We want a small tracked robot for mini sumo that people program themselves. It's for school clubs, hobbyists and beginners at their first tournament, who now lose weeks building a chassis before they write any code. We'd sell it assembled through our electronics dealers, about 4,000 a year. It's a mid-priced product: cost matters, but a robot that comes back broken costs us more. It should also do for line following and mazes at home, indoors and dry.

The class rules are fixed: it must fit a 100 x 100 mm square at the start, and weigh no more than 500 g. Leave 230 g of that for the user's controller and ballast, with batteries already in. The controller is an Arduino Uno R3, which has to plug on without wiring and run from the robot's own batteries. Its pin strips have 10, 8, 8 and 6 pins at 2.54 mm, in two rows 48.26 mm apart, with 4.06 mm between the two digital strips. Batteries are ordinary AA cells, rechargeable or alkaline, swapped between bouts without tools. Somebody will put one in backwards, and that mustn't hurt anything. I'd like at least 0.5 m/s on rechargeables. An opponent at full weight pushes back with about 5 N anywhere along the nose, and nothing may bend. Nor may it bend or burn out when it pushes against a wall. It has to see the ring's white edge and cross tape joints 1 mm high. Worn tracks should be changeable by hand.

We assemble in-house, with a small board line, a laser cutter, printers and a few machine tools. Outside we have the usual moulders, sheet-metal and turning shops, spring and fastener makers, rubber people, board houses and the component distributors.

The designer's answer:

## What the ring asks for

At 500 g the robot weighs 4.9 N. I assume a grip of 1.1 for soft rubber on a clean ring, so the tracks slip at 5.4 N, or 2.7 N each. That is close to the opponent's 5 N, and it caps any steady push against a wall. The nose must take this load at its worst place, a lower corner.

The 100 mm square is the hardest limit. Tracks, cells, motors and a nose that reaches ahead of the tracks must all share it.

## Fitting cells and motors into 100 mm

Four AA cells give 4.8 V rechargeable or 6 V alkaline, which suits small 6 V motors. They lie lengthwise, side by side at 15 mm pitch, in a box between the tracks. Both motors lie in line in one channel across the front.

| Choice | Option | Result |
|---|---|---|
| Cells | **four lengthwise** | 98.9 mm overall |
| | four crosswise | the box grows 4 mm to the rear: about 102 mm, too long |
| | two layers of two | the deck and controller rise by 15 mm |
| Motors | **both in front, in line** | 2 x 24 mm of motor between gearbox faces 76.6 mm apart |
| | one in front, one behind | a second 15 mm channel behind the box: over 110 mm, too long |
| Reduction | **75.81:1** | 0.61 m/s unloaded at 4.8 V; slip takes 40 % of stall torque |
| | 50:1 | faster, but slip takes 60 % of stall torque |
| | 100:1 | 0.46 m/s even unloaded, too slow |

The cells hang under the deck with their axes 14.3 mm above the floor, so the heaviest load stays low. The box clears the floor by 5 mm.

## Drive torque against grip

The track's neutral line runs at a radius of 18.3 mm. Slip therefore needs 2.7 N x 18.3 mm = 0.049 N m at each drive sprocket.

- **Motor:** it stalls at 0.155 N m on 6 V and about 0.124 N m on 4.8 V, so the track slips first.
- **Gearbox:** it is good for 0.04 N m continuously. A full-grip shove at 500 g goes above that and has to be short.
- **Speed:** 400 rpm at 6 V becomes 320 rpm at 4.8 V. With 115 mm of track a turn, that is 0.61 m/s.
- **Bearing:** the sprocket hangs on the motor shaft without an outer bearing. The track's middle is only 2.9 mm beyond the end of the gearbox bush, and the two runs pull with 5.4 N at rest.
- **Structure:** ribs between the gearbox plates locate each motor with 0.1 mm of play at each face. The spacer closes the channel above it.

## Tracks without a tensioner

Each silicone track is moulded for axles 46 mm apart and runs at 48 mm. That is a stretch of 1.9 %, and 0.0193 x about 5.5 MPa x 25 mm² gives some 2.7 N a run. The slack run stays taut until the pull reaches 5.4 N, twice what the floor gives. An adjustable idler would add parts and a setting for beginners to get wrong.

Two staggered rows of 22 lugs mesh with two rows of 12 teeth. The sprocket's 1.5 mm disc runs in the 2 mm groove between the lug rows, so the track can't walk off sideways.

The idlers turn on 4 mm steel shoulders in 4.25 mm bores. Every sprocket also has twelve fingers on its inner side for an optical encoder, which isn't fitted.

## A nose that pushes and doesn't bend

The blade is 98 mm wide and leans back 22°. Its foot stands 1.7 mm off the floor and its top covers the tracks. Two tabs, cut from the plate itself and bent back, share the front screws of the circuit board.

The weakest sections are the tab necks, 4.8 x 0.91 mm. With 5 N on a lower corner, the nearer neck carries 1.48 times the load: 1.48 x 5 N x 26 mm / 0.66 mm³ = 290 MPa. Soft 304 would yield, so the sheet must be ordered quarter-hard, at 515 MPa; the model names only 304 so far. At the slip limit of 5.4 N the stress is 315 MPa.

## One board instead of a harness

The main board lies over the deck. It carries the Uno's pins, motor driver, inertial sensors, buzzer, buttons and switch. A boost regulator gives the Uno 7.5 V from the cells. The only loose conductors are four short bare wires from the motor tabs straight up into the board. The tabs of the two single contacts are soldered into slots near its rear edge.

A 1.59 mm spacer lifts the board over its own solder joints. The floor sensor board plugs in behind the blade, with its underside 4.7 mm above the floor and six reflectance sensors.

## Swapping cells, and the backward one

The cover opens downward. Three tongues hold it at the rear and a moulded hairpin clip at the front, opened by a thumb. I estimate 5 N for that, to be tested.

Each positive contact is a dome set 0.7 mm behind plastic lips. A standard pip, at least 1 mm high, reaches it; the flat end of a reversed cell stops on the lips and the circuit stays open. Coil springs press with about 8.4 N (2.28 N/mm x 3.68 mm).

## Materials and processes at 4,000 a year

| Piece | Material | Process and what it asks |
|---|---|---|
| Chassis | ABS | injection moulded; 0.6° draft, side cores only for the idler bolts |
| Battery cover | ABS | injection moulded, clip in one piece |
| Five battery contacts | steel DC01, nickel plated | stamped; domes, eyelets and barbs formed in the die |
| Contact springs | spring steel, nickel plated | coiled from 0.5 mm wire |
| Drive and idler sprockets | acetal | injection moulded; 1.5° draft away from the disc |
| Shoulder bolts | steel C10C, nickel plated | cold headed, thread rolled |
| Tracks | silicone, 70 Shore A | compression moulded |
| Spacer halves | acrylic | laser-cut, flat |
| Main and sensor boards | FR4 | etched and assembled |
| Blade | stainless steel 304 | laser-cut, two bends |

Bought parts are the gearmotors, screws, nuts, washers, pin strips, jumpers, sensor plug and socket, switch, buttons, buzzer, coil and cells.

## Building and mending it

1. Press the #2-56 nuts into the chassis. Lay in the motors with their wires, and drop in the idler nuts.
2. Put the spacer halves and board on their pegs. Fit the rear screws, then the blade with the front screws.
3. Solder the motor wires. Push the contacts in from below and solder the two tabs.
4. Fit the idlers, drive sprockets and tracks. Plug in the sensor board, then add cells and cover.

Tracks are meant to be stretched off by hand, rear end first. An idler needs a 3 mm key. Reaching a motor means taking out the cells, unplugging the controller and the sensor board, taking off the tracks, drive sprockets and blade, and lifting the board; the motors and single contacts come up with it, still soldered.

## Against the brief

- **100 x 100 mm:** met, 98.9 x 98 mm. About 2.5° more lean on the blade would use up the length, so a bent blade must be checked before a bout.
- **500 g with 230 g left:** 269 g estimated with cells, so 231 g is left. That is a thin margin; to be tested on a scale.
- **0.5 m/s on rechargeables:** to be tested; 0.61 m/s unloaded.
- **5 N along the nose:** the blade holds once its sheet is specified quarter-hard, with 290 MPa against 515 MPa at the worst corner; the plastic ears under its screws are to be tested. A running collision can still bend the necks, so they need more width or a stop behind the blade; how much has to be worked out from the impact before release.
- **Pushing a wall:** not met for a long push at 500 g, which can burn out a gearmotor, as slip asks 0.049 N m of a gearbox good for 0.04 N m. The tracks should slip before the motors stall; grip and heating to be tested. On alkaline cells a jammed motor draws 1.6 A from a 1.5 A driver channel, with a resettable fuse for the whole supply. Before release the main board must do what the one in the model doesn't do yet: sense each motor's current and cut it back to 0.04 N m after a short shove; how short has to be worked out from the heating. That leaves a steady push of 2 x 0.04 N m / 18.3 mm = 4.4 N. It is too little to make the tracks slip, so the motors then stand still at about a quarter of their 6 V stall torque; whether they stay cool enough is to be tested too.
- **Uno R3, plugged on and powered:** met, pins at the given spacing and 7.5 V.
- **Cells without tools:** no tool is needed, but the clip's life isn't shown. Each opening puts about 5 N x 10.6 mm / 1.78 mm³ = 30 MPa into its ABS bend, and the tight curve adds to that. Its fatigue has to be worked out, and its force and life are to be tested.
- **Reversed cell:** met, no contact.
- **White edge:** to be tested.
- **Line following and mazes:** to be tested on taped lines with the six floor sensors. Nothing in the model senses walls; the buyer has yet to say whether walled mazes are meant, for which distance or touch sensors must be added.
- **1 mm tape:** met for a single joint, with 1.7 mm under the blade. With the tail up on another joint the nose dips and only about 1.0 mm is left. That is no clearance over a second joint, so the blade must be cut shorter at its foot; to be tested.
- **Tracks by hand:** to be tested; the 3 mm lugs must climb over the drive sprocket's disc, with only 2.2 mm between track and blade. It goes best with that narrow place midway between two lugs of the inner row, their near edges 3.9 mm from it. Disc, lug and band then take √(17.5² - 3.9²) + 3 + 2 = 22.1 mm of the 21.7 mm from axle to blade, so the silicone must give 0.4 mm. If they catch, two screws free the blade, but that takes a screwdriver and misses the need. Lower lugs or a blade set further forward must then supply the missing 0.4 mm.
- **Cost:** not costed.

One weak spot remains: nothing locks the idler bolts, because thread-locking adhesive attacks ABS. They need a look now and then. Before release their threads must get a nylon locking patch, which isn't in the model yet.

design.py (build123d, millimetres) builds the pieces and their assembly, and ends with product, the parts list, where each made piece names the folder of its shop programs. Its other words: bodies: what moves as one, the first standing still; joins: how the copies of a body hold; joints: a tree, each at 0 in the pose drawn; couples: gears, screws, belts and cables; rolls: how it runs on the floor; cables: drawn only; order: each copy with the way it comes from, and how far; show: about six seconds of the product at work; set: formed after fitting; along: threaded on before the wire is fixed; in_place: wound, tied or threaded where it sits; yearly: how many are made in a year; spec: the ratings, loads, sizes and flows of such a product; turn: leaves its place by turning; drives: what moves each axis; tools: tool points with their payload; unit: two parts of one bought reducer or screw. Part 1 of 2:

FILE: design.py
"""Zumo tracked mini sumo robot for Arduino, shield v1.2, with 75:1 gearmotors.

x runs rearward from the drive axle, -y is the robot's left side, z is up from the floor.
"""
import math

from build123d import *


# ---- Running gear
AXLE_Z = 19.5
WHEELBASE = 48
TRACK_Y = 41.75
TRACK_W = 14.5
TRACK_T = 2
TRACK_EDGE_R = 1.2
TRACK_STRETCH = 2  # the sprockets pull its ends this much further apart: 1.9 %, or 2.7 N a run in silicone of 70 Shore A
TRACK_SPAN = WHEELBASE - TRACK_STRETCH
SPROCKET_R = AXLE_Z - TRACK_T
TRACK_PITCH_R = SPROCKET_R + 0.8  # the middle of the band under its ribs
TEETH = 12
LUGS = 22
RUN_LUGS = (LUGS - TEETH) // 2
LUG_H, LUG_BASE, LUG_TIP = 3, 4.6, 1.7
LUG_R, LUG_FOOT_R = 1, 1.3
LUG_INNER, LUG_OUTER, LUG_SLOPE = 1, 6.8, 1.4
RIBS_PER_LUG = 8
GROOVE_DEPTH, GROOVE_TOP, GROOVE_FLOOR = 0.45, 0.6, 0.4

# ---- Sprockets; their z runs outward from the middle of the track
DISC_T = 1.5
RIM_R, RIM_BORE_R = 13.4, 10.9
RIM_OUT, RIM_IN = 5.6, -2.5
WEB_OUT, WEB_IN, WEB_R = 1.4, -0.6, 0.6
TOOTH_ROOT_W, TOOTH_TIP_W = 4.1, 3.4
TOOTH_R, TOOTH_ROOT_R = 1.35, 1.3
TOOTH_ROOT_Z, TOOTH_MID_Z, TOOTH_TIP_Z = 4.7, 4.2, 3.1
FINGER_W, FINGER_END = 3.2, -7.4
SPROCKET_DRAFT = 1.5
HUB_D, HUB_IN = 7.4, -2.4
SLIT_W, SLIT_END = 0.8, 6.7
SLIT_ANGLE = 165
SHAFT_GRIP, SHAFT_PLAY = 0.25, 0.05
CRUSH_D, CRUSH_L, CRUSH_RAMP, CRUSH_ANGLES = 0.6, 1.5, 0.6, (-55, 55)
IDLER_HUB_D, IDLER_BOSS_D = 7.4, 8.6
IDLER_PLAY = 0.25

# ---- Idler shoulder bolt, M3 with a 3 mm hex socket
# Tightened to 0.13 N m, which leaves under 15 MPa on the ABS at its nut; it goes in dry, as thread-locking adhesive attacks ABS
BOLT_HEAD_D, BOLT_HEAD_H = 5.6, 3
BOLT_SOCKET, BOLT_SOCKET_DEPTH, BOLT_SOCKET_LEAD = 3.05, 1.8, 0.3  # for the 3 mm key of ISO 2936: 3.02 to 3.08 over the flats, as in ISO 4762
SHOULDER_D, SHOULDER_L = 4, 8.7
BOLT_THREAD_D, BOLT_PITCH = 3, 0.5
BOLT_THREAD_L, BOLT_RUN_OUT = 5.8, 0.75
WASHER_D, WASHER_BORE, WASHER_T = 7, 3.2, 0.5
M3_NUT_AF, M3_NUT_T = 5.5, 2.4

# ---- Micro metal gearmotor, with its z along the shaft from the gearbox face
MOTOR_W, MOTOR_H = 12, 10
GEARBOX_L, CAN_L = 9, 15
MOTOR_Y = 38.3
PLATE_T = 0.8
PLATES = (-PLATE_T, -5.4, -GEARBOX_L)
POST_D, POST_AT = 2.6, (4, 3.2)
BUSH_D, BUSH_H = 3.9, 0.6
SHAFT_D, SHAFT_FLAT, SHAFT_L, SHAFT_FLAT_L = 3, 2.5, 9.3, 8  # 3 mm D shaft of the N20 size
FACE_HOLES, FACE_HOLE_D = 9, 1.6
CAN_WALL, CAP_T = 0.5, 1.2
TAB_X, TAB_W, TAB_L, TAB_T = 3.65, 1.5, 2, 0.3
MODULE = 0.14
STAGES = ((13, 34), (12, 34), (13, 35), (10, 38))
FIRST_GEAR_ANGLE, THIRD_GEAR_ANGLE = -43, 137
ARBOR_D, ROTOR_SHAFT_D, JOURNAL_PLAY = 0.8, 1, 0.04
RATIO = math.prod(wheel / pinion for pinion, wheel in STAGES)
SHAFT_END = MOTOR_Y + SHAFT_L - TRACK_Y

# ---- Chassis
DRAFT = 0.6
DECK_Z = AXLE_Z + MOTOR_H / 2
DECK_T = 2.4
WALL = 1.5
BOX_Z, BOX_HALF, BOX_FRONT, BOX_REAR = 5, 32, 5.9, 66.8
ROOM_HALF, ROOM_FRONT, ROOM_REAR = 30.3, 7.6, 64.2
CHANNEL_HALF, CHANNEL_ROOM = 7.6, 6.1
CHANNEL_FLOOR = AXLE_Z - MOTOR_H / 2
LOCATOR_X, LOCATOR_TOP, LOCATOR_PLAY = 5.5, 23.5, 0.1
PAD_HALF, PAD_Z = 5.5, 19
PAD_BOSS_D, PAD_BOSS_BORE, PAD_BOSS_Z, PAD_RIB_T = 4.6, 1.8, 23, 1
EAR_R, EAR_T, EAR_ROOF, EAR_NOTCH_Z = 4.2, 3.2, 2, 19
GUSSET_X, GUSSET_Y, GUSSET_T, GUSSET_Z = -10.3, 3.3, 1.2, 16.5
FRONT_SCREWS = [(-9, -25), (-9, 25)]
REAR_SCREWS = [(54, -27.5), (54, 27.5)]
DECK_HOLES = [(x, y) for x in (18, 30, 42, 54) for y in (-27.5, -15, 0, 15, 27.5)]
OUTER_HOLES = [(10.6, y) for y in (-22.5, -7.5, 7.5, 22.5)] + [(62.2, y) for y in (-7.5, 7.5)]
SCREW_HOLE_D = 2.4
NUT_RECESS_AF, NUT_RECESS_DEPTH = 4.95, 1
NUT_SEAT_AF, NUT_SEAT_LEAD = 4.67, 0.3  # the shield's four nuts stick in their seats, 0.09 tight over the flats
PEG_D, PEG_HOLE_D, PEG_H, PEG_LEAD = 2, 2.25, 1.4, 0.4
SPACER_PEGS_X, SPACER_PEG_Y = (12, 48), 15
SHIELD_PEGS = [(32.5, 13.2), (64.4, -11.5)]  # under the buzzer and the switch
CELL_SLOT_X, CELL_SLOT_L, CELL_SLOT_W, CELL_SLOT_PITCH = 33.5, 35, 5.4, 14.2
CELL_SLOT_NUB = (2.4, 2.6)
TAB_SLOT_L, TAB_SLOT_W, TAB_ARCH_D, TAB_ARCH_X = 12.6, 1.2, 7.4, 61.2
BOSS_W, BOSS_Y, BOSS_Z = 11, 36.3, 14.5
NUT_SLOT_Y, NUT_SLOT_T, NUT_SLOT_AF = 34.2, 2.6, 5.65
BOLT_HOLE_D = 3.2
LIP_HALF, LIP_DEPTH, LIP_Z = 3, 2.4, 8.5
CONTACT_SLOT_T, CONTACT_SLOT_PLAY = 1, 0.1
DIVIDER_X, DIVIDER_L, DIVIDER_T, DIVIDER_Z = (24, 36, 48), 5, 1.2, 18
TONGUES_Y = (-26.6, 0, 26.6)
GROOVE_X, GROOVE_W, WINDOW_W, WINDOW_Z = 65.3, 5.6, 4.6, 9.2
CATCH_X, CATCH_Y, CATCH_T = 1.5, (5.9, 8.4), 2.6
CATCH_Z, CATCH_FOOT, CATCH_LEDGE = 8.3, 2.4, 1

# ---- Battery cover
COVER_T = 1.8
COVER_Z = BOX_Z + COVER_T
COVER_FRONT, COVER_REAR, COVER_HALF = 7.7, 64.3, 30.25
COVER_TOP = LIP_Z - 0.15
TONGUE_W, TONGUE_ROOT, TONGUE_TIP = 4, 62, 66.7
COVER_RIB_T, COVER_RIB_H, COVER_RIB_X = 1.3, 3, (13, 58)
LATCH_W, LATCH_T, LATCH_LEAN = 7.4, 1.2, 5
LOOP_X, LOOP_Z, LOOP_R = 3.5, 15.1, 0.8
LATCH_PRELOAD = 0.2
HOOK_X, HOOK_BACK, HOOK_Z = CATCH_X - LATCH_PRELOAD, 3.4, CATCH_Z + 0.2
HOOK_H, HOOK_LAND, HOOK_TOP = 4, 0.6, 0.7
HOOK_RELIEF = 0.35  # the nose dips as the hairpin bends, and has to pass over its ledge
THUMB_X, THUMB_W, THUMB_T = -1.2, 10.6, 1.8

# ---- Cells, IEC R6 (AA), and their contacts
CELL_D, CELL_L, CELL_NUB_D, CELL_NUB_H, CELL_GRAMS = 14.3, 50.3, 5.1, 1.2, 26
CELLS, CELL_PITCH, CELL_Z = 4, 15, 14.3
CELLS_Y = [(k - (CELLS - 1) / 2) * CELL_PITCH for k in range(CELLS)]
CONTACT_T, CONTACT_H, CONTACT_R = 0.4, 11.5, 0.8
CONTACT_W = {1: 12, 2: 28.4}  # for one cell and for two
CONTACT_ROUND_R, CONTACT_NOTCH_W, CONTACT_HOLE_D = 3, 1.6, 2
CONTACT_NOTCH_L = {-1: 4.5, 1: 3.5}  # from the lower and from the upper edge
DOME_D, DOME_H = 4.6, 1.3  # the shortest pip of IEC R6 reaches it past the lips, the flat end of a reversed cell doesn't
BARB_W, BARB_L, BARB_EDGE, BARB_Y = 0.9, 1.8, 1.3, -1.5
BARB_RISE = {1: 25, 2: 32}  # those of a single contact slide in their slot, those of a double one bite
SPUR_H, SPUR_Y, SPUR_LAND, SPUR_RAMP, SPUR_R = 0.45, -4.2, 0.7, 1.5, 0.2
SOLDER_TAB_W, SOLDER_TAB_END, SOLDER_TAB_HOLE = 3.6, 14.2, 1.4
CONTACT_SINK = 0.06
SPRING_WIRE, SPRING_COILS, SPRING_FREE = 0.5, 3, 8
SPRING_D = 5
SPRING_GRIP = 0.1
EYELET_H, EYELET_LIP, EYELET_FLARE = 1, 0.5, 45
EYELET_D = SPRING_D - 2 * (SPRING_WIRE - SPRING_GRIP)
EYELET_BORE = EYELET_D - CONTACT_T
FRONT_CONTACT_X, REAR_CONTACT_X = ROOM_FRONT - CONTACT_SINK, ROOM_REAR + CONTACT_SINK
SPRING_L = REAR_CONTACT_X - FRONT_CONTACT_X - 2 * CONTACT_T - DOME_H - CELL_L

# ---- Spacer and shield
SPACER_T, SPACER_GAP, SPACER_R = 1.59, 0.6, 0.8
SHIELD_Z = DECK_Z + SPACER_T
BOARD_T = 1.6
SHIELD_TOP = SHIELD_Z + BOARD_T
SHIELD_FRONT, SHIELD_REAR, SHIELD_HALF = -15.5, 67.5, 33.5
PITCH = 2.54
PIN_HOLE_D = 1
HEADER_Y = 9.5 * PITCH  # Arduino Uno R3: rows 48.26 apart
HEADER_X = -2.4
HEADERS = {  # first pin and count; Arduino Uno R3: 4.06 between the digital strips
    "analog": (HEADER_X, -HEADER_Y, 6),
    "power": (HEADER_X + 7 * PITCH, -HEADER_Y, 8),
    "low": (HEADER_X, HEADER_Y, 8),
    "high": (HEADER_X + 7 * PITCH + 4.06, HEADER_Y, 10),
}
FIELD_X = [FRONT_SCREWS[0][0] + (k - 2) * PITCH for k in range(4)]
FIELD_Y = [(k - 7.5) * PITCH for k in range(16)]
FIELD_EDGE_Y = 12.5 * PITCH
LEAD_X, LEAD_Y, LEAD_D, LEAD_HOLE_D = TAB_X + 0.45, 12.9, 0.6, 1.3
BATTERY_SLOT_X, BATTERY_SLOT_L, BATTERY_SLOT_W = REAR_CONTACT_X - CONTACT_T / 2 + 0.2, 4.8, 1
BUZZER_AT, BUZZER_PINS = (31.3, 10.6), 4
INDUCTOR_AT = (46.4, 5.5)
JUMPER_AT = (24.4, 6.5 * PITCH)
SWITCH_AT, SWITCH_PIN_X = (64, -8.6), 61.4
CHARGE_AT = (65.1, -16.1)
RESET_AT, BUTTON_AT = (39.9, -30.3), (64, 1)

# ---- Pins, buzzer, switch and buttons
PIN_W, PIN_UP, PIN_TAIL, INSULATOR_H = 0.64, 8.5, BOARD_T + 1.2, 2.5
PIN_GRIP = 0.04
TRIMMED_PINS, TRIMMED_TAIL = 4, BOARD_T + 0.5  # the foremost pins of each side are clipped, and clear the motor cans by 1.1
INDUCTOR_W, INDUCTOR_H, INDUCTOR_FLANGE, INDUCTOR_CORNER, INDUCTOR_CORE_D, WINDING_D = 6, 4.2, 0.9, 1.3, 2.6, 4.8
BUZZER_D, BUZZER_H, SPOUT_W, SPOUT_END = 9, 4.3, 5, 6
SWITCH_L, SWITCH_W, SWITCH_H, SWITCH_THROW, SLIDER_W = 8.6, 3.6, 3.9, 2, 1.5
BUTTON_L, BUTTON_W, BUTTON_H, PLUNGER, BUTTON_TRAVEL = 6, 3.5, 3.3, (3, 1.4, 0.8), 0.25
BLOCK_L, BLOCK_W, BLOCK_H = 5, 2.45, 6.5

# ---- Floor sensor board
SENSOR_X = (FIELD_X[1] + FIELD_X[2]) / 2
SENSOR_COLUMNS = 12
SENSOR_FRONT, SENSOR_REAR, SENSOR_HALF, SENSOR_Z = -11.5, 3, 33, 4.7
EMITTER_JUMPER_AT = (0.5, 22.5)
SENSOR_SIGNALS = [  # front and rear pin of each column of the plug, from the left
    ("+5V", None), ("A3", "IO4"), ("A4", None), (None, None), (None, "IO11"), ("GND", "GND"),
    ("+5V", "+5V"), (None, "IO5"), ("A2", "IO2"), (None, None), ("A0", None), ("GND", "GND")]
SOCKET_H, SOCKET_DEPTH = 8.5, 6.5
SLEEVE_W, SLEEVE_H = 1.3, 7.3
PLUG_STACK = SHIELD_Z - SOCKET_H - SENSOR_Z - BOARD_T

# ---- Blade; its y runs up the plate from the start of the bend, its z rearward
BLADE_T, BLADE_W = 0.91, 98
BLADE_BELOW, BLADE_ABOVE = 27.4, 17
BLADE_LEAN = 22
BLADE_TOP_R, BLADE_FOOT_R = 2, 0.5
BEND_R = 1
BLADE_BEND_X = -19.4
NOTCH_W, NOTCH_RELIEF, NOTCH_R = 9.5, 0.5, 1.2
BLADE_TAB_W, BLADE_NECK_W, BLADE_NECK_L, BLADE_TAB_R = 7.7, 4.8, 0.6, 1.5
BLADE_HOLE = FRONT_SCREWS[0][0] - BLADE_BEND_X
BLADE_TAB_L = BLADE_HOLE + 3.2

# ---- #2-56 UNC pan head screws and nuts, tightened to 0.06 N m, which leaves 15 MPa on the ABS of the ears
SCREW_D, SCREW_PITCH, SCREW_HEAD_D, SCREW_HEAD_H = 2.18, 0.454, 4.1, 1.55
FRONT_SCREW_L, REAR_SCREW_L = 7.94, 6.35
NUT_AF, NUT_T = 4.76, 1.6

LOW = (Align.CENTER, Align.CENTER, Align.MIN)
HIGH = (Align.CENTER, Align.CENTER, Align.MAX)
SIDES = (-1, 1)


def slope(height, angle=DRAFT):
    """How far a drafted wall moves over that height."""
    return height * math.tan(math.radians(angle))


def span(x0, x1, y0, y1):
    """A rectangle between its edges."""
    return Face.make_rect(abs(x1 - x0), abs(y1 - y0), Plane(((x0 + x1) / 2, (y0 + y1) / 2, 0)))


def level(z):
    return Plane.XY.offset(z)


def drafted(sketch, z0, z1, angle=DRAFT):
    """The sketch carried from z0 to z1, narrowing on its way by the draft."""
    way = Vector(0, 0, z1 - z0)
    return Compound([Solid.extrude_taper(Pos(0, 0, z0) * face, way, angle) for face in sketch.faces()])


# ================================================================ Running gear
def track_place(lugs):
    """A place on the track's inner face, so many lug pitches from the top of the drive sprocket; y points outward. The pitch is one all round."""
    half_loop = TRACK_SPAN + math.pi * TRACK_PITCH_R
    half, along = divmod((lugs - RUN_LUGS / 2) * 2 * half_loop / LUGS + TRACK_SPAN / 2, half_loop)
    turn = math.degrees(max(along - TRACK_SPAN, 0) / TRACK_PITCH_R)
    return Rot(0, 0, 180 * half) * Pos(min(along, TRACK_SPAN) - TRACK_SPAN / 2, 0) * Rot(0, 0, -turn) * Pos(0, SPROCKET_R)


def make_lug(side):
    """One lug of the row on that side, hanging from the band's inner face."""
    sunk, foot = TRACK_T / 3, LUG_BASE / 2 + LUG_R
    with BuildPart() as lug:
        with BuildSketch(level(-LUG_OUTER)) as flank:
            Polygon((-LUG_BASE / 2, sunk / 6), (-LUG_TIP / 2, -LUG_H), (LUG_TIP / 2, -LUG_H), (LUG_BASE / 2, sunk / 6),
                    (foot, sunk / 6), (foot, sunk), (-foot, sunk), (-foot, sunk / 6), align=None)
            fillet(flank.vertices().group_by(Axis.Y)[0], LUG_R)
            fillet([v for v in flank.vertices() if abs(abs(v.X) - LUG_BASE / 2) < 0.01], LUG_FOOT_R)
        extrude(amount=2 * LUG_OUTER)
        with BuildSketch(Plane.YZ):
            Polygon((TRACK_T, side * LUG_INNER), (-LUG_H - 1, side * LUG_INNER), (-LUG_H - 1, side * (LUG_OUTER - LUG_SLOPE)),
                    (0, side * (LUG_OUTER - 0.1)), (TRACK_T, side * (LUG_OUTER - 0.1)), align=None)
        extrude(amount=LUG_BASE, both=True, mode=Mode.INTERSECT)
    return lug.part


def make_track():
    """Ribbed silicone band with two staggered rows of lugs; the sprockets' discs run between the rows."""
    # Its slack run stays taut to 5.4 N of pull, twice what the floor gives a track at 500 g.
    outer_lug, inner_lug = make_lug(1), make_lug(-1)
    with BuildPart() as track:
        with BuildSketch(level(-TRACK_W / 2)):
            SlotCenterToCenter(TRACK_SPAN, 2 * AXLE_Z)
        extrude(amount=TRACK_W)
        fillet(track.edges().filter_by(Axis.Z, reverse=True), TRACK_EDGE_R)
        with BuildSketch(level(-TRACK_W / 2)):
            SlotCenterToCenter(TRACK_SPAN, 2 * SPROCKET_R)
        extrude(amount=TRACK_W, mode=Mode.SUBTRACT)
        with BuildSketch(level(-TRACK_W / 2)):
            with Locations([track_place((k + 0.5) / RIBS_PER_LUG) for k in range(LUGS * RIBS_PER_LUG)]):
                floor, above = TRACK_T - GROOVE_DEPTH, TRACK_T + GROOVE_DEPTH
                Polygon((-GROOVE_FLOOR / 2, floor), (GROOVE_FLOOR / 2, floor), (GROOVE_TOP - GROOVE_FLOOR / 2, above),
                        (GROOVE_FLOOR / 2 - GROOVE_TOP, above), align=None)
        extrude(amount=TRACK_W, mode=Mode.SUBTRACT)
        with Locations([track_place(k + 0.5) for k in range(LUGS)]):
            add(outer_lug)
        with Locations([track_place(k) for k in range(LUGS)]):
            add(inner_lug)
    return track.part


def tooth_outline(less):
    """A row of teeth seen along the axle, smaller by less all round."""
    root, tip = RIM_R + 0.2 - less, SPROCKET_R - 0.05 - less
    root_half, tip_half = TOOTH_ROOT_W / 2 - less, TOOTH_TIP_W / 2 - less
    with BuildSketch() as star:
        Circle(root)
        with PolarLocations(0, TEETH):
            Polygon((root - 1, -root_half), (tip, -tip_half), (tip, tip_half), (root - 1, root_half), align=None)
        fillet([v for v in star.vertices() if math.hypot(v.X, v.Y) > tip], TOOTH_R - less)
        fillet([v for v in star.vertices() if math.hypot(v.X, v.Y) < root + 0.01], TOOTH_ROOT_R + less)
    return star.sketch


def make_tooth_row(side):
    """The teeth on one side of the disc; their free faces curve down toward the tips."""
    sections = [Pos(0, 0, side * z) * Rot(0, 0, 180 / TEETH * (side > 0)) * tooth_outline(slope(z, SPROCKET_DRAFT)) for z in (0, TOOTH_ROOT_Z + 1)]
    with BuildPart() as teeth:
        loft(sections, ruled=True)
        with BuildSketch(Plane.XZ):
            with BuildLine():
                face = ThreePointArc((RIM_R - 1, side * TOOTH_ROOT_Z), (RIM_R + 2, side * TOOTH_MID_Z), (SPROCKET_R, side * TOOTH_TIP_Z))
                Polyline(face @ 1, (SPROCKET_R, 0), (RIM_R - 1, 0), face @ 0)
            make_face()
        revolve(axis=Axis.Z, mode=Mode.INTERSECT)
    return teeth.part


def make_sprocket_body():
    """Disc, rim and web with two staggered rows of teeth and the ring of encoder fingers."""
    outer_teeth, inner_teeth = make_tooth_row(1), make_tooth_row(-1)
    lean = lambda z: slope(abs(z), SPROCKET_DRAFT)
    with BuildPart() as body:
        with BuildSketch(Plane.XZ) as section:
            Polygon((0, WEB_IN), (RIM_BORE_R, WEB_IN), (RIM_BORE_R + lean(FINGER_END - WEB_IN), FINGER_END),
                    (RIM_R - lean(FINGER_END), FINGER_END), (RIM_R, -DISC_T / 2), (SPROCKET_R, -DISC_T / 2),
                    (SPROCKET_R, DISC_T / 2), (RIM_R, DISC_T / 2), (RIM_R - lean(RIM_OUT), RIM_OUT),
                    (RIM_BORE_R + lean(RIM_OUT - WEB_OUT), RIM_OUT), (RIM_BORE_R, WEB_OUT), (0, WEB_OUT), align=None)
            fillet(section.vertices().group_by(Axis.Y)[-1], 0.4)
            fillet([v for v in section.vertices() if v.X == RIM_BORE_R], WEB_R)
        revolve(axis=Axis.Z)
        add([outer_teeth, inner_teeth])
        # gaps between the fingers
        gap = 2 * math.pi * (RIM_R + RIM_BORE_R) / 2 / TEETH - FINGER_W
        with BuildSketch(mode=Mode.PRIVATE) as gaps:
            with PolarLocations((RIM_R + RIM_BORE_R) / 2, TEETH, 180 / TEETH):
                Rectangle(RIM_R - RIM_BORE_R + 4, gap)
        add(drafted(gaps.sketch, FINGER_END, RIM_IN, SPROCKET_DRAFT), mode=Mode.SUBTRACT)
    return body.part


def hub_roots(part):
    """The two circles where a hub stands on the web."""
    return [edge for edge in part.edges().filter_by(GeomType.CIRCLE)
            if edge.radius < RIM_BORE_R / 2 and min(abs(edge.arc_center.Z - z) for z in (WEB_IN, WEB_OUT)) < 0.01]


def make_drive_sprocket():
    """Pushed on the 3 mm D shaft with some 40 N, until it stops on the end of the flat. Two short ribs press the flat home; the slit lets the hub give."""
    body, bore, stop = make_sprocket_body(), SHAFT_D + SHAFT_PLAY, SHAFT_END - SHAFT_FLAT_L
    with BuildPart() as rib:
        with BuildSketch(Plane.XZ):
            Polygon((0, -CRUSH_RAMP), (CRUSH_D / 2, 0), (CRUSH_D / 2, CRUSH_L), (0, CRUSH_L + CRUSH_RAMP), align=None)
        revolve(axis=Axis.Z)
    with BuildPart() as sprocket:
        add(body)
        with BuildSketch(Plane.XZ) as hub:
            Polygon((0, HUB_IN), (HUB_D / 2 - 0.1, HUB_IN), (HUB_D / 2, 0), (HUB_D / 2 - 0.3, SHAFT_END), (0, SHAFT_END), align=None)
            fillet(hub.vertices().group_by(Axis.Y)[-1].sort_by(Axis.X)[-1], 0.5)
        revolve(axis=Axis.Z)
        fillet(hub_roots(sprocket), WEB_R)
        with BuildSketch(level(HUB_IN)):
            Circle(bore / 2)
            add(span(-SHAFT_D, SHAFT_D / 2 - SHAFT_FLAT, -SHAFT_D, SHAFT_D), mode=Mode.SUBTRACT)
        extrude(amount=SHAFT_END - HUB_IN, mode=Mode.SUBTRACT)
        with Locations([Rot(0, 0, angle) * Pos((SHAFT_D - SHAFT_GRIP + CRUSH_D) / 2, 0) for angle in CRUSH_ANGLES]):
            add(rib.part)
        with Locations((0, 0, HUB_IN)):
            Cone(bore / 2 + 0.4, bore / 2 + 0.05, stop - HUB_IN, align=LOW, mode=Mode.SUBTRACT)
        with BuildSketch(level(HUB_IN)):
            with Locations((SLIT_END / 2, 0)):
                RectangleRounded(SLIT_END, SLIT_W, SLIT_W / 4)
        extrude(amount=SHAFT_END - HUB_IN, mode=Mode.SUBTRACT)
    return sprocket.part


def make_idler_sprocket():
    """Turns on the bolt's shoulder, between washer and head."""
    body, bore = make_sprocket_body(), (SHOULDER_D + IDLER_PLAY) / 2
    inner = BOSS_Y + WASHER_T + 0.15 - TRACK_Y
    outer = inner + SHOULDER_L - 0.3
    with BuildPart() as sprocket:
        add(body)
        with BuildSketch(Plane.XZ) as hub:
            Polygon((0, inner), (IDLER_HUB_D / 2 - 0.15, inner), (IDLER_HUB_D / 2, 0), (IDLER_BOSS_D / 2, 0),
                    (IDLER_BOSS_D / 2 - 0.15, outer), (0, outer), align=None)
            fillet(hub.vertices().group_by(Axis.Y)[-1].sort_by(Axis.X)[-1], 0.7)
        revolve(axis=Axis.Z)
        fillet(hub_roots(sprocket), WEB_R)
        with BuildSketch(Plane.XZ):
            Polygon((0, inner), (bore + 0.3, inner), (bore, inner + 0.3), (bore, outer - 0.3), (bore + 0.3, outer), (0, outer), align=None)
        revolve(axis=Axis.Z, mode=Mode.SUBTRACT)
    return sprocket.part


def make_shoulder_bolt():
    """Origin under the head; the shank points to -z."""
    tip, neck = -SHOULDER_L - BOLT_THREAD_L, (BOLT_THREAD_D - 0.65 * BOLT_PITCH) / 2
    with BuildPart() as bolt:
        with BuildSketch(Plane.XZ) as section:
            Polygon((0, tip), (BOLT_THREAD_D / 2 - 0.35, tip), (BOLT_THREAD_D / 2, tip + 0.35),
                    (BOLT_THREAD_D / 2, -SHOULDER_L - BOLT_RUN_OUT), (neck, -SHOULDER_L - BOLT_RUN_OUT), (neck, -SHOULDER_L),
                    (SHOULDER_D / 2, -SHOULDER_L), (SHOULDER_D / 2, 0), (BOLT_HEAD_D / 2, 0), (BOLT_HEAD_D / 2, BOLT_HEAD_H),
                    (0, BOLT_HEAD_H), align=None)
            fillet(section.vertices().group_by(Axis.X)[-1], 0.25)
        revolve(axis=Axis.Z)
        with BuildSketch(level(BOLT_HEAD_H)):
            RegularPolygon(BOLT_SOCKET / 2, 6, major_radius=False)
        extrude(amount=-BOLT_SOCKET_DEPTH, mode=Mode.SUBTRACT)
        with Locations((0, 0, BOLT_HEAD_H)):
            Cone(BOLT_SOCKET / 2 - 0.02, BOLT_SOCKET / 2 + BOLT_SOCKET_LEAD, BOLT_SOCKET_LEAD, align=HIGH, mode=Mode.SUBTRACT)
    return bolt.part


# ================================================================ Chassis
def span_box(x0, x1, half, z0, z1):
    """A block across the middle plane."""
    return Solid.make_box(x1 - x0, 2 * half, z1 - z0, Plane((x0, -half, z0)))


def catch_slot(side):
    """Through the channel's floor, down to the ledge of a catch for the cover's hook."""
    slot = span(CATCH_X, CATCH_X + CATCH_LEDGE + 0.6, side * (CATCH_Y[0] - 0.2), side * (CATCH_Y[1] + 0.2))
    return drafted(slot, CATCH_Z, CHANNEL_FLOOR + 1, -DRAFT)


def nut_seat(x, y, roof, depth):
    """A hexagon, open below, that a nut is pressed into."""
    with BuildPart() as seat:
        for across_flats, z in ((NUT_SEAT_AF, roof), (NUT_SEAT_AF, roof - depth + NUT_SEAT_LEAD), (NUT_SEAT_AF + 1.5 * NUT_SEAT_LEAD, roof - depth)):
            with BuildSketch(level(z)):
                with Locations((x, y)):
                    RegularPolygon(across_flats / 2, 6, major_radius=False)
        loft(ruled=True)
    return seat.part


def ear_notch(y):
    """Down the channel's front wall, for the corner of the nut under an ear."""
    half = NUT_RECESS_AF / 2 - 0.2
    return drafted(span(-CHANNEL_HALF - 0.3, 1 - CHANNEL_ROOM, y - half, y + half), EAR_NOTCH_Z, DECK_Z + 1, -DRAFT)


def rear_groove(y):
    """Down the rear wall, to the sill that a tongue of the cover rests on."""
    return drafted(span(GROOVE_X, BOX_REAR + 1, y - GROOVE_W / 2, y + GROOVE_W / 2), COVER_Z, DECK_Z + 1, -DRAFT)


def make_chassis():
    """Battery box, open below, with the motor channel across its front and a boss for each idler."""
    under_deck, under_channel = DECK_Z - DECK_T, CHANNEL_FLOOR - WALL
    slot_top = CELL_Z + CONTACT_H / 2 + CONTACT_SLOT_PLAY / 2
    seats = [nut_seat(x, y, DECK_Z - EAR_ROOF, EAR_T - EAR_ROOF) for x, y in FRONT_SCREWS]
    seats += [nut_seat(x, y, under_deck + NUT_RECESS_DEPTH, NUT_RECESS_DEPTH) for x, y in REAR_SCREWS]
    with BuildPart() as chassis:
        # box and channel
        add(drafted(span(BOX_FRONT, BOX_REAR, -BOX_HALF, BOX_HALF), DECK_Z, BOX_Z))
        add(drafted(span(-CHANNEL_HALF, CHANNEL_HALF, -MOTOR_Y, MOTOR_Y), DECK_Z, under_channel))
        add(drafted(span(ROOM_FRONT, ROOM_REAR, -ROOM_HALF, ROOM_HALF), under_deck, BOX_Z - 1, -DRAFT), mode=Mode.SUBTRACT)
        add(drafted(span(-CHANNEL_ROOM, CHANNEL_ROOM, -MOTOR_Y - 1, MOTOR_Y + 1), CHANNEL_FLOOR, DECK_Z + 1, -DRAFT), mode=Mode.SUBTRACT)

        # ribs that stand between the gearbox plates
        for side in SIDES:
            for outer, inner in zip(PLATES, PLATES[1:]):
                y0, y1 = MOTOR_Y + inner + PLATE_T + LOCATOR_PLAY, MOTOR_Y + outer - LOCATOR_PLAY
                for wall in SIDES:
                    add(drafted(span(wall * LOCATOR_X, wall * (CHANNEL_ROOM + 0.6), side * y0, side * y1), CHANNEL_FLOOR, LOCATOR_TOP))

        # pad between the motors, cored from below for the cover's latch
        add(drafted(span(-CHANNEL_ROOM - 0.6, CHANNEL_ROOM + 0.6, -PAD_HALF, PAD_HALF), CHANNEL_FLOOR, PAD_Z))
        with BuildSketch(level(PAD_Z)):
            Circle(PAD_BOSS_D / 2)
        extrude(amount=PAD_BOSS_Z - PAD_Z, taper=1)
        add(drafted(span(-CHANNEL_ROOM - 0.6, -PAD_BOSS_BORE, -PAD_RIB_T / 2, PAD_RIB_T / 2), PAD_Z, PAD_BOSS_Z - 0.5))
        box_face = BOX_FRONT + slope(DECK_Z - under_channel)
        add(drafted(span(-box_face, box_face, WALL - PAD_HALF, PAD_HALF - WALL), under_channel, PAD_Z - WALL), mode=Mode.SUBTRACT)
        with Locations((0, 0, PAD_BOSS_Z)):
            Cylinder(PAD_BOSS_BORE / 2, PAD_BOSS_Z - PAD_Z, align=HIGH, mode=Mode.SUBTRACT)
        add(span_box(BOX_FRONT - 1, ROOM_FRONT + 1, LATCH_W / 2 + 0.25, BOX_Z, COVER_Z), mode=Mode.SUBTRACT)

        # two catches under the channel, each with a square ledge and a lead-in
        edge, foot = CATCH_X + CATCH_LEDGE + slope(under_channel - CATCH_Z), CATCH_Z - CATCH_FOOT
        for side in SIDES:
            add(drafted(span(CATCH_X - CATCH_T, edge, side * CATCH_Y[0], side * CATCH_Y[1]), under_channel, foot))
            add(catch_slot(side), mode=Mode.SUBTRACT)
        with BuildSketch(Plane.XZ):
            Polygon((CATCH_X, foot), (edge, foot), (edge, foot + 1.6 * CATCH_LEDGE), align=None)
        extrude(amount=CATCH_Y[1], both=True, mode=Mode.SUBTRACT)

        # screw ears on two gussets each, with a notch in the wall for the nut's corner
        for x, y in FRONT_SCREWS:
            with BuildSketch(mode=Mode.PRIVATE) as ear:
                with Locations((x, y)):
                    Circle(EAR_R)
                add(span(x, -CHANNEL_ROOM - 0.5, y - EAR_R, y + EAR_R))
                add(span(-CHANNEL_ROOM - 0.5, 0, y - 2 * EAR_R, y + 2 * EAR_R), mode=Mode.SUBTRACT)
            add(drafted(ear.sketch, DECK_Z, DECK_Z - EAR_T, 1))
            for middle in (y - GUSSET_Y, y + GUSSET_Y):
                for front, half, z in ((GUSSET_X, GUSSET_T / 2, DECK_Z - EAR_T), (0.3 - CHANNEL_HALF, GUSSET_T / 2 - 0.08, GUSSET_Z)):
                    with BuildSketch(level(z)):
                        add(span(front, -CHANNEL_ROOM - 0.5, middle - half, middle + half))
                loft(ruled=True)
            add(ear_notch(y), mode=Mode.SUBTRACT)

        # idler bosses with a slot for the M3 nut
        for side in SIDES:
            add(drafted(span(WHEELBASE - BOSS_W / 2, WHEELBASE + BOSS_W / 2, side * (BOX_HALF - 1), side * (BOSS_Y + 1)), DECK_Z, BOSS_Z))
            with Locations((WHEELBASE, side * (BOSS_Y + 1), AXLE_Z)):
                Box(2 * BOSS_W, 2, 2 * BOSS_W, mode=Mode.SUBTRACT)
            flat, corner = NUT_SLOT_AF / 2, NUT_SLOT_AF / math.sqrt(3)
            slot = span(WHEELBASE - flat, WHEELBASE + flat, side * (NUT_SLOT_Y - NUT_SLOT_T), side * NUT_SLOT_Y)
            add(drafted(slot, AXLE_Z - corner / 2, DECK_Z + 1, -DRAFT), mode=Mode.SUBTRACT)
            with BuildSketch(Plane.XZ.offset(-side * (NUT_SLOT_Y - NUT_SLOT_T / 2))):
                Polygon((WHEELBASE - flat, AXLE_Z - corner / 2), (WHEELBASE, AXLE_Z - corner), (WHEELBASE + flat, AXLE_Z - corner / 2), align=None)
            extrude(amount=NUT_SLOT_T / 2, both=True, mode=Mode.SUBTRACT)
            with Locations(Plane((WHEELBASE, side * BOSS_Y, AXLE_Z), z_dir=(0, side, 0))):
                Cylinder(BOLT_HOLE_D / 2, BOSS_Y - ROOM_HALF + 0.5, align=HIGH, mode=Mode.SUBTRACT)
                Cone(BOLT_HOLE_D / 2, BOLT_HOLE_D / 2 + 0.3, 0.3, align=HIGH, mode=Mode.SUBTRACT)

        # lips on both end walls, slotted for the contacts; the slots of the two single ones run on through the deck
        for wall, way, lips, contacts in ((ROOM_FRONT, 1, (0,), ((-CELL_PITCH, 2), (CELL_PITCH, 2))),
                                          (ROOM_REAR, -1, (-CELL_PITCH, CELL_PITCH), ((CELLS_Y[0], 1), (0, 2), (CELLS_Y[3], 1)))):
            for y0, y1 in [(y - LIP_HALF, y + LIP_HALF) for y in lips] + [(s * (2 * CELL_PITCH - LIP_HALF), s * (ROOM_HALF + 0.6)) for s in SIDES]:
                add(drafted(span(wall - way * 0.5, wall + way * LIP_DEPTH, y0, y1), under_deck, LIP_Z))
            back = wall - way * slope(under_deck - slot_top)
            for y, cells in contacts:
                if cells == 2:
                    half = CONTACT_W[2] / 2 + CONTACT_SLOT_PLAY
                    slot, top = span(back, back + way * CONTACT_SLOT_T, y - half, y + half), slot_top
                else:
                    slot, top = span(wall, wall + way * TAB_SLOT_W, y - TAB_SLOT_L / 2, y + TAB_SLOT_L / 2), under_deck
                add(drafted(slot, top, LIP_Z - 1, -DRAFT), mode=Mode.SUBTRACT)

        # dividers between the cells
        with BuildSketch(mode=Mode.PRIVATE) as dividers:
            with Locations([(x, y) for x in DIVIDER_X for y in (-CELL_PITCH, 0, CELL_PITCH)]):
                Rectangle(DIVIDER_L, DIVIDER_T)
        add(drafted(dividers.sketch, under_deck, DIVIDER_Z))

        # grooves from above and below meet in the windows for the cover's tongues
        for y in TONGUES_Y:
            add(rear_groove(y), mode=Mode.SUBTRACT)
            add(drafted(span(ROOM_REAR - 0.2, GROOVE_X + 0.1, y - WINDOW_W / 2, y + WINDOW_W / 2), BOX_Z, WINDOW_Z), mode=Mode.SUBTRACT)

        # deck: cell-shaped slots that show the polarity, and screw holes; those of the ears run out into their notches.
        # The single contacts and their squeezed spring lift out through the arched openings with the shield, so nothing is unsoldered.
        with BuildSketch(level(under_deck)):
            for k in range(CELLS):
                with Locations((CELL_SLOT_X, (k - (CELLS - 1) / 2) * CELL_SLOT_PITCH)):
                    RectangleRounded(CELL_SLOT_L, CELL_SLOT_W, 0.8)
                    with Locations(((-1) ** k * CELL_SLOT_L / 2, 0)):
                        RectangleRounded(*CELL_SLOT_NUB, 0.6)
            for y in (CELLS_Y[0], CELLS_Y[3]):
                add(span(ROOM_REAR - TAB_SLOT_W, ROOM_REAR, y - TAB_SLOT_L / 2, y + TAB_SLOT_L / 2))
                add(span(TAB_ARCH_X, ROOM_REAR, y - TAB_ARCH_D / 2, y + TAB_ARCH_D / 2))
                with Locations((TAB_ARCH_X, y)):
                    Circle(TAB_ARCH_D / 2)
                add(span(ROOM_REAR, BOX_REAR + 1, y - TAB_SLOT_L, y + TAB_SLOT_L), mode=Mode.SUBTRACT)
            with Locations(DECK_HOLES + OUTER_HOLES + FRONT_SCREWS):
                Circle(SCREW_HOLE_D / 2)
            for x, y in FRONT_SCREWS:
                add(span(x, -CHANNEL_HALF, y - SCREW_HOLE_D / 2, y + SCREW_HOLE_D / 2))
        extrude(amount=DECK_T, mode=Mode.SUBTRACT)
        for holes, z, turn in (([at for at in DECK_HOLES if at not in REAR_SCREWS], under_deck, 0), (OUTER_HOLES, DECK_Z - NUT_RECESS_DEPTH, 30)):
            with BuildSketch(level(z)):
                with Locations(holes):
                    RegularPolygon(NUT_RECESS_AF / 2, 6, major_radius=False, rotation=turn)
            extrude(amount=NUT_RECESS_DEPTH, mode=Mode.SUBTRACT)
        add(seats, mode=Mode.SUBTRACT)

        # pegs that locate the spacer halves and the shield
        for places, height in (([(x, side * SPACER_PEG_Y) for x in SPACER_PEGS_X for side in SIDES], PEG_H), (SHIELD_PEGS, SPACER_T + PEG_H)):
            with Locations([(x, y, DECK_Z) for x, y in places]):
                Cylinder(PEG_D / 2, height - PEG_LEAD, align=LOW)
            with Locations([(x, y, DECK_Z + height) for x, y in places]):
                Cone(PEG_D / 2, PEG_D / 2 - PEG_LEAD, PEG_LEAD, align=HIGH)
    return chassis.part


def latch_loop(radius, lean):
    """All that lies inside the latch's hairpin, to that radius of its bend; its front leans by so many degrees, and its sides have draft."""
    rear, front = (Vector(radius, 0).rotate(Axis.Z, angle) + (LOOP_X, LOOP_Z) for angle in (1, 180 - lean))
    with BuildPart() as loop:
        with BuildSketch(Plane.XZ):
            with BuildLine():
                ThreePointArc(rear, (LOOP_X, LOOP_Z + radius), front)
                Polyline(front, (front.X - slope(front.Y - COVER_Z, lean), COVER_Z), (rear.X + slope(rear.Y - COVER_Z, 1), COVER_Z), rear)
            make_face()
        extrude(amount=LATCH_W, both=True)
        add(drafted(span(THUMB_X, COVER_FRONT, -LATCH_W / 2, LATCH_W / 2), COVER_Z, PAD_Z), mode=Mode.INTERSECT)
    return loop.part


def make_battery_cover():
    """Hooks in at the rear by three tongues and locks at the front by a hairpin clip; a thumb opens it by pressing its tab 2 mm rearward, with 5 N."""
    outside, inside = latch_loop(LOOP_R + LATCH_T, LATCH_LEAN), latch_loop(LOOP_R, 1)
    leg_front, leg_back = outside.bounding_box().min.X, inside.bounding_box().min.X
    with BuildPart() as cover:
        with BuildSketch(level(BOX_Z)) as plate:
            add(span(COVER_FRONT, COVER_REAR, -COVER_HALF, COVER_HALF))
            fillet(plate.vertices(), 0.8)
            add(span(inside.bounding_box().max.X, COVER_FRONT, -LATCH_W / 2, LATCH_W / 2))
        extrude(amount=COVER_T)

        # tongues, and a rail that keeps the front contacts up
        with BuildSketch(Plane.XZ, mode=Mode.PRIVATE) as tongue:
            Polygon((TONGUE_ROOT, COVER_Z), (TONGUE_TIP, COVER_Z), (TONGUE_TIP, COVER_TOP - 0.4),
                    (TONGUE_TIP - 0.4, COVER_TOP), (TONGUE_ROOT + 0.8, COVER_TOP), align=None)
        for y in TONGUES_Y:
            extrude(Plane.XZ.offset(-y) * tongue.sketch_local, amount=TONGUE_W / 2, both=True)
        add(span_box(COVER_FRONT + 0.1, COVER_FRONT + 0.1 + COVER_RIB_T, COVER_HALF - 1.5, COVER_Z, COVER_TOP))

        # ribs between the cells
        for y in (-CELL_PITCH, 0, CELL_PITCH):
            add(drafted(span(*COVER_RIB_X, y - COVER_RIB_T / 2, y + COVER_RIB_T / 2), COVER_Z, COVER_Z + COVER_RIB_H, 1))

        # hairpin; the thumb tab spreads from its free leg, with a lip for the nail
        add(outside - inside)
        with BuildSketch(Plane.XZ):
            Polygon((THUMB_X + 0.4, BOX_Z), (THUMB_X + 1 + THUMB_T, BOX_Z), (leg_back, COVER_Z), (leg_back, HOOK_Z), (leg_back - 0.05, HOOK_Z + HOOK_H),
                    (leg_front + slope(HOOK_Z + HOOK_H - COVER_Z, LATCH_LEAN), HOOK_Z + HOOK_H), (leg_front, COVER_Z),
                    (THUMB_X, COVER_Z), (THUMB_X, BOX_Z + 0.4), align=None)
        extrude(amount=THUMB_W / 2, both=True)

        # two hooks: a ramp of 22 degrees to shut, and an underside that reaches 1 mm over its ledge and rises toward the nose.
        # They are drawn into the catches by the hairpin's preload, which keeps the tongues home on their sills.
        for side in SIDES:
            with BuildSketch(Plane.XZ.offset(side * CATCH_Y[1])):
                Polygon((HOOK_X, HOOK_Z + HOOK_RELIEF), (CATCH_X + CATCH_LEDGE, HOOK_Z), (HOOK_BACK, HOOK_Z), (HOOK_BACK - 0.05, HOOK_Z + HOOK_H),
                        (HOOK_BACK - HOOK_TOP, HOOK_Z + HOOK_H), (HOOK_X, HOOK_Z + HOOK_LAND), align=None)
            extrude(amount=side * (LATCH_W / 2 + 0.3 - CATCH_Y[1]))
    return cover.part


# ================================================================ Battery contacts; y is up, z points at the cell
def spur(side):
    """The corners, from below, of the tooth on a double contact's edge that bites 0.25 into the end of its slot."""
    edge = CONTACT_W[2] / 2
    return [(side * x, y) for x, y in ((edge, SPUR_Y), (edge + SPUR_H, SPUR_Y), (edge + SPUR_H, SPUR_Y + SPUR_LAND), (edge, SPUR_Y + SPUR_LAND + SPUR_RAMP))]


def contact_outline(cells, top_r=CONTACT_R, notch=0, hole=False):
    """The flat blank; notch is the edge (1 top, -1 bottom) that is notched between two cells. A single contact has a solder tab."""
    with BuildSketch() as blank:
        Rectangle(CONTACT_W[cells], CONTACT_H)
        fillet(blank.vertices().group_by(Axis.Y)[-1], top_r)
        fillet(blank.vertices().group_by(Axis.Y)[0], CONTACT_R)
        if cells == 2:
            for side in SIDES:
                Polygon(*spur(side)[::side], align=None)
            fillet([v for v in blank.vertices() if abs(v.Y - SPUR_Y) < 0.01], SPUR_R)
            with Locations((0, notch * CONTACT_H / 2)):
                SlotOverall(2 * CONTACT_NOTCH_L[notch], CONTACT_NOTCH_W, rotation=90, mode=Mode.SUBTRACT)
        else:
            SlotOverall(2 * SOLDER_TAB_END, SOLDER_TAB_W, rotation=90)
            add(span(-CELL_PITCH, CELL_PITCH, -2 * SOLDER_TAB_END, -CONTACT_H / 2), mode=Mode.SUBTRACT)
            with Locations((0, SOLDER_HOLE_Y)):
                Circle(SOLDER_TAB_HOLE / 2, mode=Mode.SUBTRACT)
        if hole:
            Circle(CONTACT_HOLE_D / 2, mode=Mode.SUBTRACT)
    return blank.sketch


def barbs_at(cells):
    return [(side * (CONTACT_W[cells] / 2 - BARB_EDGE), BARB_Y) for side in SIDES]


CONTACTS = {  # cells, outline, x of the dome, x of the spring
    "front": (2, dict(top_r=CONTACT_ROUND_R, notch=-1), CELL_PITCH / 2, -CELL_PITCH / 2),
    "rear": (2, dict(notch=1, hole=True), -CELL_PITCH / 2, CELL_PITCH / 2),
    "plus": (1, {}, 0, None),
    "minus": (1, {}, None, 0),
}
SOLDER_HOLE_Y = SOLDER_TAB_END - SOLDER_TAB_W / 2


def make_eyelet(flared):
    """A collar, drawn straight out of the plate and then flared over the spring's end coil."""
    inner, outer, knee = EYELET_BORE / 2, EYELET_D / 2, CONTACT_T + EYELET_H - EYELET_LIP
    angle, wall = EYELET_FLARE if flared else 0, outer - inner
    sin, cos = math.sin(math.radians(angle)), math.cos(math.radians(angle))
    x, z = outer + EYELET_LIP * sin, knee + EYELET_LIP * cos
    with BuildPart() as eyelet:
        with BuildSketch(Plane.XZ):
            Polygon((inner, 0), (outer, 0), (outer, knee), (x, z), (x - wall * cos, z + wall * sin),
                    (inner, knee + slope(wall, angle / 2)), align=None)
        revolve(axis=Axis.Z)
    return eyelet.part


def make_contact(kind, flared=True):
    cells, outline, dome, spring = CONTACTS[kind]
    blank, eyelet = contact_outline(cells, **outline), make_eyelet(flared)
    with BuildPart() as contact:
        extrude(blank, amount=CONTACT_T)
        if dome is not None:
            with Locations((dome, 0, CONTACT_T)):
                Cone(DOME_D / 2 + DOME_H, DOME_D / 2, DOME_H, align=LOW)
            with Locations((dome, 0, 0)):
                Cone(DOME_D / 2 + DOME_H, DOME_D / 2, DOME_H, align=LOW, mode=Mode.SUBTRACT)
        if spring is not None:
            with Locations((spring, 0)):
                Cylinder(EYELET_BORE / 2, CONTACT_T, align=LOW, mode=Mode.SUBTRACT)
                add(eyelet)
        # lanced barbs, which bear on the lips of the chassis and hold the plate against its wall
        for x, y in barbs_at(cells):
            with Locations((x, y, 0)):
                Box(BARB_W, BARB_L, CONTACT_T, align=LOW, mode=Mode.SUBTRACT)
            with Locations(Pos(x, y + BARB_L / 2, CONTACT_T / 2) * Rot(-BARB_RISE[cells], 0, 0) * Pos(0, 0.05 - BARB_L / 2, 0)):
                Box(BARB_W, BARB_L + 0.1, CONTACT_T)
    return contact.part


def make_front_contact():
    return make_contact("front")


def make_rear_contact():
    return make_contact("rear")


def make_plus_contact():
    return make_contact("plus")


def make_minus_contact():
    return make_contact("minus")


def make_contact_spring():
    with BuildPart() as spring:
        Cylinder(SPRING_D / 2, SPRING_L, align=LOW)
        Cylinder(SPRING_D / 2 - SPRING_WIRE, SPRING_L, align=LOW, mode=Mode.SUBTRACT)
    return spring.part


def make_cell():
    with BuildPart() as cell:
        Cylinder(CELL_D / 2, CELL_L - CELL_NUB_H, align=LOW)
        chamfer(cell.edges().filter_by(GeomType.CIRCLE), 0.4)
        Cylinder(CELL_NUB_D / 2, CELL_L, align=LOW)
    return cell.part


# ================================================================ Spacer, boards and blade
def row(x, y, count):
    """Pins at header pitch, running rearward."""
    return [(x + k * PITCH, y) for k in range(count)]


def across(x, y, count):
    """Pins at header pitch, centred across the robot."""
    return [(x, y + (k - (count - 1) / 2) * PITCH) for k in range(count)]


LEADS = [(way * LEAD_X, side * LEAD_Y) for side in SIDES for way in SIDES]
BUZZER_HOLES = [(BUZZER_AT[0] + way * BUZZER_PINS / 2, BUZZER_AT[1]) for way in SIDES]
JUMPER_HOLES = row(JUMPER_AT[0] - PITCH, JUMPER_AT[1], 3)
TRIMMED_HOLES = [at for name in ("analog", "low") for at in row(*HEADERS[name])[:TRIMMED_PINS]]
HEADER_HOLES = [at for name in HEADERS for at in row(*HEADERS[name]) if at not in TRIMMED_HOLES]
SWITCH_HOLES = across(SWITCH_PIN_X, SWITCH_AT[1], 3)
CHARGE_HOLES = across(*CHARGE_AT, 2)
FIELD_HOLES = [(x, y) for y in (-FIELD_EDGE_Y, *FIELD_Y, FIELD_EDGE_Y) for x in FIELD_X]
OPTION_HOLES = [(15.8, -7.2), (18.34, -7.2), (20.88, -9.74), (20.88, -7.2), (23.42, -9.74), (23.42, -7.2), (53, -23.5), (55.54, -23.5)]
PROTO_ROWS = ((6, 6), (5, 7), (4, 8), (3, 7), (2, 8), (2, 10), (2, 10))  # first column and count, front to rear
PROTO_HOLES = [(HEADER_X + (15 + i) * PITCH, -(6.5 + k) * PITCH) for i in range(5) for k in range(5)] + [
    (HEADER_X + (19 + i) * PITCH, (first + k + 0.5) * PITCH) for i, (first, count) in enumerate(PROTO_ROWS) for k in range(count)]


def breakout_holes(name):
    """For each pin of a header, the pads beside it: one inboard, two outboard; the inner and outer lie on the shield's grid."""
    x, y, count = HEADERS[name]
    step, shift = math.copysign(PITCH, y), (HEADER_X - x) % PITCH if name == "high" else 0
    return [[(px + shift, y - step), (px, y + step), (px + shift, y + 2 * step)] for px, _ in row(x, y, count)][:7 if name == "power" else count]

def spacer_outline(side):
    """One half of the spacer, with openings for the solder joints above it."""
    with BuildSketch() as half:
        add(span(-CHANNEL_HALF, BOX_REAR, side * SPACER_GAP / 2, side * BOX_HALF))
        add(span(-CHANNEL_HALF, CHANNEL_HALF, side * SPACER_GAP / 2, side * MOTOR_Y))
        # open at the front for the motor leads and the sensor socket, and at the rear for the battery tab and the switch's legs
        add(span(-CHANNEL_HALF - 1, LEAD_X + 1.4, 0, side * (SENSOR_COLUMNS * PITCH / 2 + 1)), mode=Mode.SUBTRACT)
        add(span(SWITCH_PIN_X - 1.5, BOX_REAR + 1, 0, side * (CELLS_Y[3] + BATTERY_SLOT_L / 2 + 1.5)), mode=Mode.SUBTRACT)
        fillet(half.vertices(), SPACER_R)
        with Locations(FRONT_SCREWS[side > 0]):
            Circle(EAR_R)
        with Locations(FRONT_SCREWS[side > 0], REAR_SCREWS[side > 0]):
            Circle(SCREW_HOLE_D / 2, mode=Mode.SUBTRACT)
        last = row(*HEADERS["high" if side > 0 else "power"])[-1]
        joints = [((HEADER_X, last[1]), last)] + [JUMPER_HOLES[::2]] * (side > 0)
        for (x0, y), (x1, _) in joints:
            with Locations(((x0 + x1) / 2, y)):
                SlotCenterToCenter(x1 - x0, 2.8, mode=Mode.SUBTRACT)
        with Locations(BUZZER_AT):
            Circle(BUZZER_D / 2, mode=Mode.SUBTRACT)
        # a hole and a slot for the deck's pegs
        with Locations((SPACER_PEGS_X[0], side * SPACER_PEG_Y)):
            Circle(PEG_HOLE_D / 2, mode=Mode.SUBTRACT)
        with Locations((SPACER_PEGS_X[1], side * SPACER_PEG_Y)):
            SlotCenterToCenter(0.8, PEG_HOLE_D, mode=Mode.SUBTRACT)
    return half.sketch


def make_spacer(side):
    outline = spacer_outline(side)
    with BuildPart() as spacer:
        extrude(outline, amount=SPACER_T, dir=(0, 0, 1))
    return spacer.part


def make_left_spacer():
    return make_spacer(-1)


def make_right_spacer():
    return make_spacer(1)


def make_shield():
    pins = TRIMMED_HOLES + HEADER_HOLES + [p for name in HEADERS for pads in breakout_holes(name) for p in pads]
    pins += FIELD_HOLES + PROTO_HOLES + OPTION_HOLES + BUZZER_HOLES + JUMPER_HOLES + SWITCH_HOLES + CHARGE_HOLES
    with BuildPart() as shield:
        with BuildSketch():
            add(span(SHIELD_FRONT, SHIELD_REAR, -SHIELD_HALF, SHIELD_HALF))
            with Locations(FRONT_SCREWS + REAR_SCREWS):
                Circle(SCREW_HOLE_D / 2, mode=Mode.SUBTRACT)
            for holes, diameter in ((pins, PIN_HOLE_D), (LEADS, LEAD_HOLE_D), (SHIELD_PEGS, PEG_HOLE_D)):
                with Locations(holes):
                    Circle(diameter / 2, mode=Mode.SUBTRACT)
            with Locations((BATTERY_SLOT_X, CELLS_Y[0]), (BATTERY_SLOT_X, CELLS_Y[3])):
                SlotOverall(BATTERY_SLOT_L, BATTERY_SLOT_W, rotation=90, mode=Mode.SUBTRACT)
        extrude(amount=BOARD_T)
    return shield.part


SENSOR_PINS = across(-PITCH / 2, 0, SENSOR_COLUMNS) + across(PITCH / 2, 0, SENSOR_COLUMNS)
EMITTER_JUMPER_HOLES = across(*EMITTER_JUMPER_AT, 3)


def make_sensor_board():
    """Origin in the middle of its plug; the parts side (+z) faces the floor."""
    with BuildPart() as board:
        with BuildSketch():
            add(span(SENSOR_FRONT, SENSOR_REAR, -SENSOR_HALF, SENSOR_HALF))
            with Locations(SENSOR_PINS + EMITTER_JUMPER_HOLES):
                Circle(PIN_HOLE_D / 2, mode=Mode.SUBTRACT)
        extrude(amount=BOARD_T)
    return board.part


def blade_plate():
    """The blade's face."""
    with BuildSketch() as plate:
        add(span(-BLADE_W / 2, BLADE_W / 2, -BLADE_BELOW, BLADE_ABOVE))
        fillet(plate.vertices().group_by(Axis.Y)[-1], BLADE_TOP_R)
        fillet(plate.vertices().group_by(Axis.Y)[0], BLADE_FOOT_R)
        for _, x in FRONT_SCREWS:
            add(span(x - NOTCH_W / 2, x + NOTCH_W / 2, -NOTCH_RELIEF, 2 * BLADE_ABOVE), mode=Mode.SUBTRACT)
            add(span(x - BLADE_NECK_W / 2, x + BLADE_NECK_W / 2, -NOTCH_RELIEF, 0))
        fillet([v for v in plate.vertices().group_by(Axis.Y)[-1] if abs(v.X) < BLADE_W / 2 - 2 * BLADE_TOP_R], NOTCH_R)
        fillet([v for v in plate.vertices() if abs(v.Y + NOTCH_RELIEF) < 0.01], 0.45)
    return plate.sketch


def blade_tab():
    """One tab from the end of its bend; the neck keeps the bend in its place."""
    with BuildSketch() as tab:
        add(span(-BLADE_TAB_W / 2, BLADE_TAB_W / 2, BLADE_NECK_L, BLADE_TAB_L))
        fillet(tab.vertices().group_by(Axis.Y)[-1], BLADE_TAB_R)
        fillet(tab.vertices().group_by(Axis.Y)[0], 0.45)
        add(span(-BLADE_NECK_W / 2, BLADE_NECK_W / 2, 0, BLADE_NECK_L))
        fillet([v for v in tab.vertices() if abs(v.Y - BLADE_NECK_L) < 0.01 and abs(v.X) < BLADE_NECK_W / 2 + 0.01], 0.45)
        with Locations((0, BLADE_HOLE)):
            Circle(SCREW_HOLE_D / 2, mode=Mode.SUBTRACT)
    return tab.sketch


def make_blade():
    plate, tab, bend = blade_plate(), blade_tab(), Axis((0, 0, BLADE_T + BEND_R), (1, 0, 0))
    with BuildPart() as blade:
        extrude(plate, amount=BLADE_T, dir=(0, 0, 1))
        for _, x in FRONT_SCREWS:
            with BuildSketch(Plane.XZ):
                add(span(x - BLADE_NECK_W / 2, x + BLADE_NECK_W / 2, 0, BLADE_T))
            revolve(axis=bend, revolution_arc=90 - BLADE_LEAN)
            extrude((Pos(x, 0) * tab).rotate(bend, 90 - BLADE_LEAN), amount=BLADE_T, dir=Vector(0, 0, 1).rotate(Axis.X, 90 - BLADE_LEAN))
    return blade.part


# ================================================================ Gearmotor, bought as one unit
def gear(teeth):
    """A fine spur gear's outline with a tooth on +x."""
    pitch_r, step = MODULE * teeth / 2, 2 * math.pi / teeth
    corners = ((-0.3, -1.2), (-0.08, 0.8), (0.08, 0.8), (0.3, -1.2))
    points = [((pitch_r + h * MODULE) * math.cos((k + a) * step), (pitch_r + h * MODULE) * math.sin((k + a) * step))
              for k in range(teeth) for a, h in corners]
    return Face(Wire.make_polygon(points))


def gear_centre(stage, angle):
    distance = MODULE * sum(STAGES[stage]) / 2
    return distance * math.cos(math.radians(angle)), distance * math.sin(math.radians(angle))


FIRST_GEAR_AT, THIRD_GEAR_AT = gear_centre(0, FIRST_GEAR_ANGLE), gear_centre(3, THIRD_GEAR_ANGLE)
POSTS = [POST_AT, (-POST_AT[0], -POST_AT[1])]
CAN_END = -GEARBOX_L - CAN_L
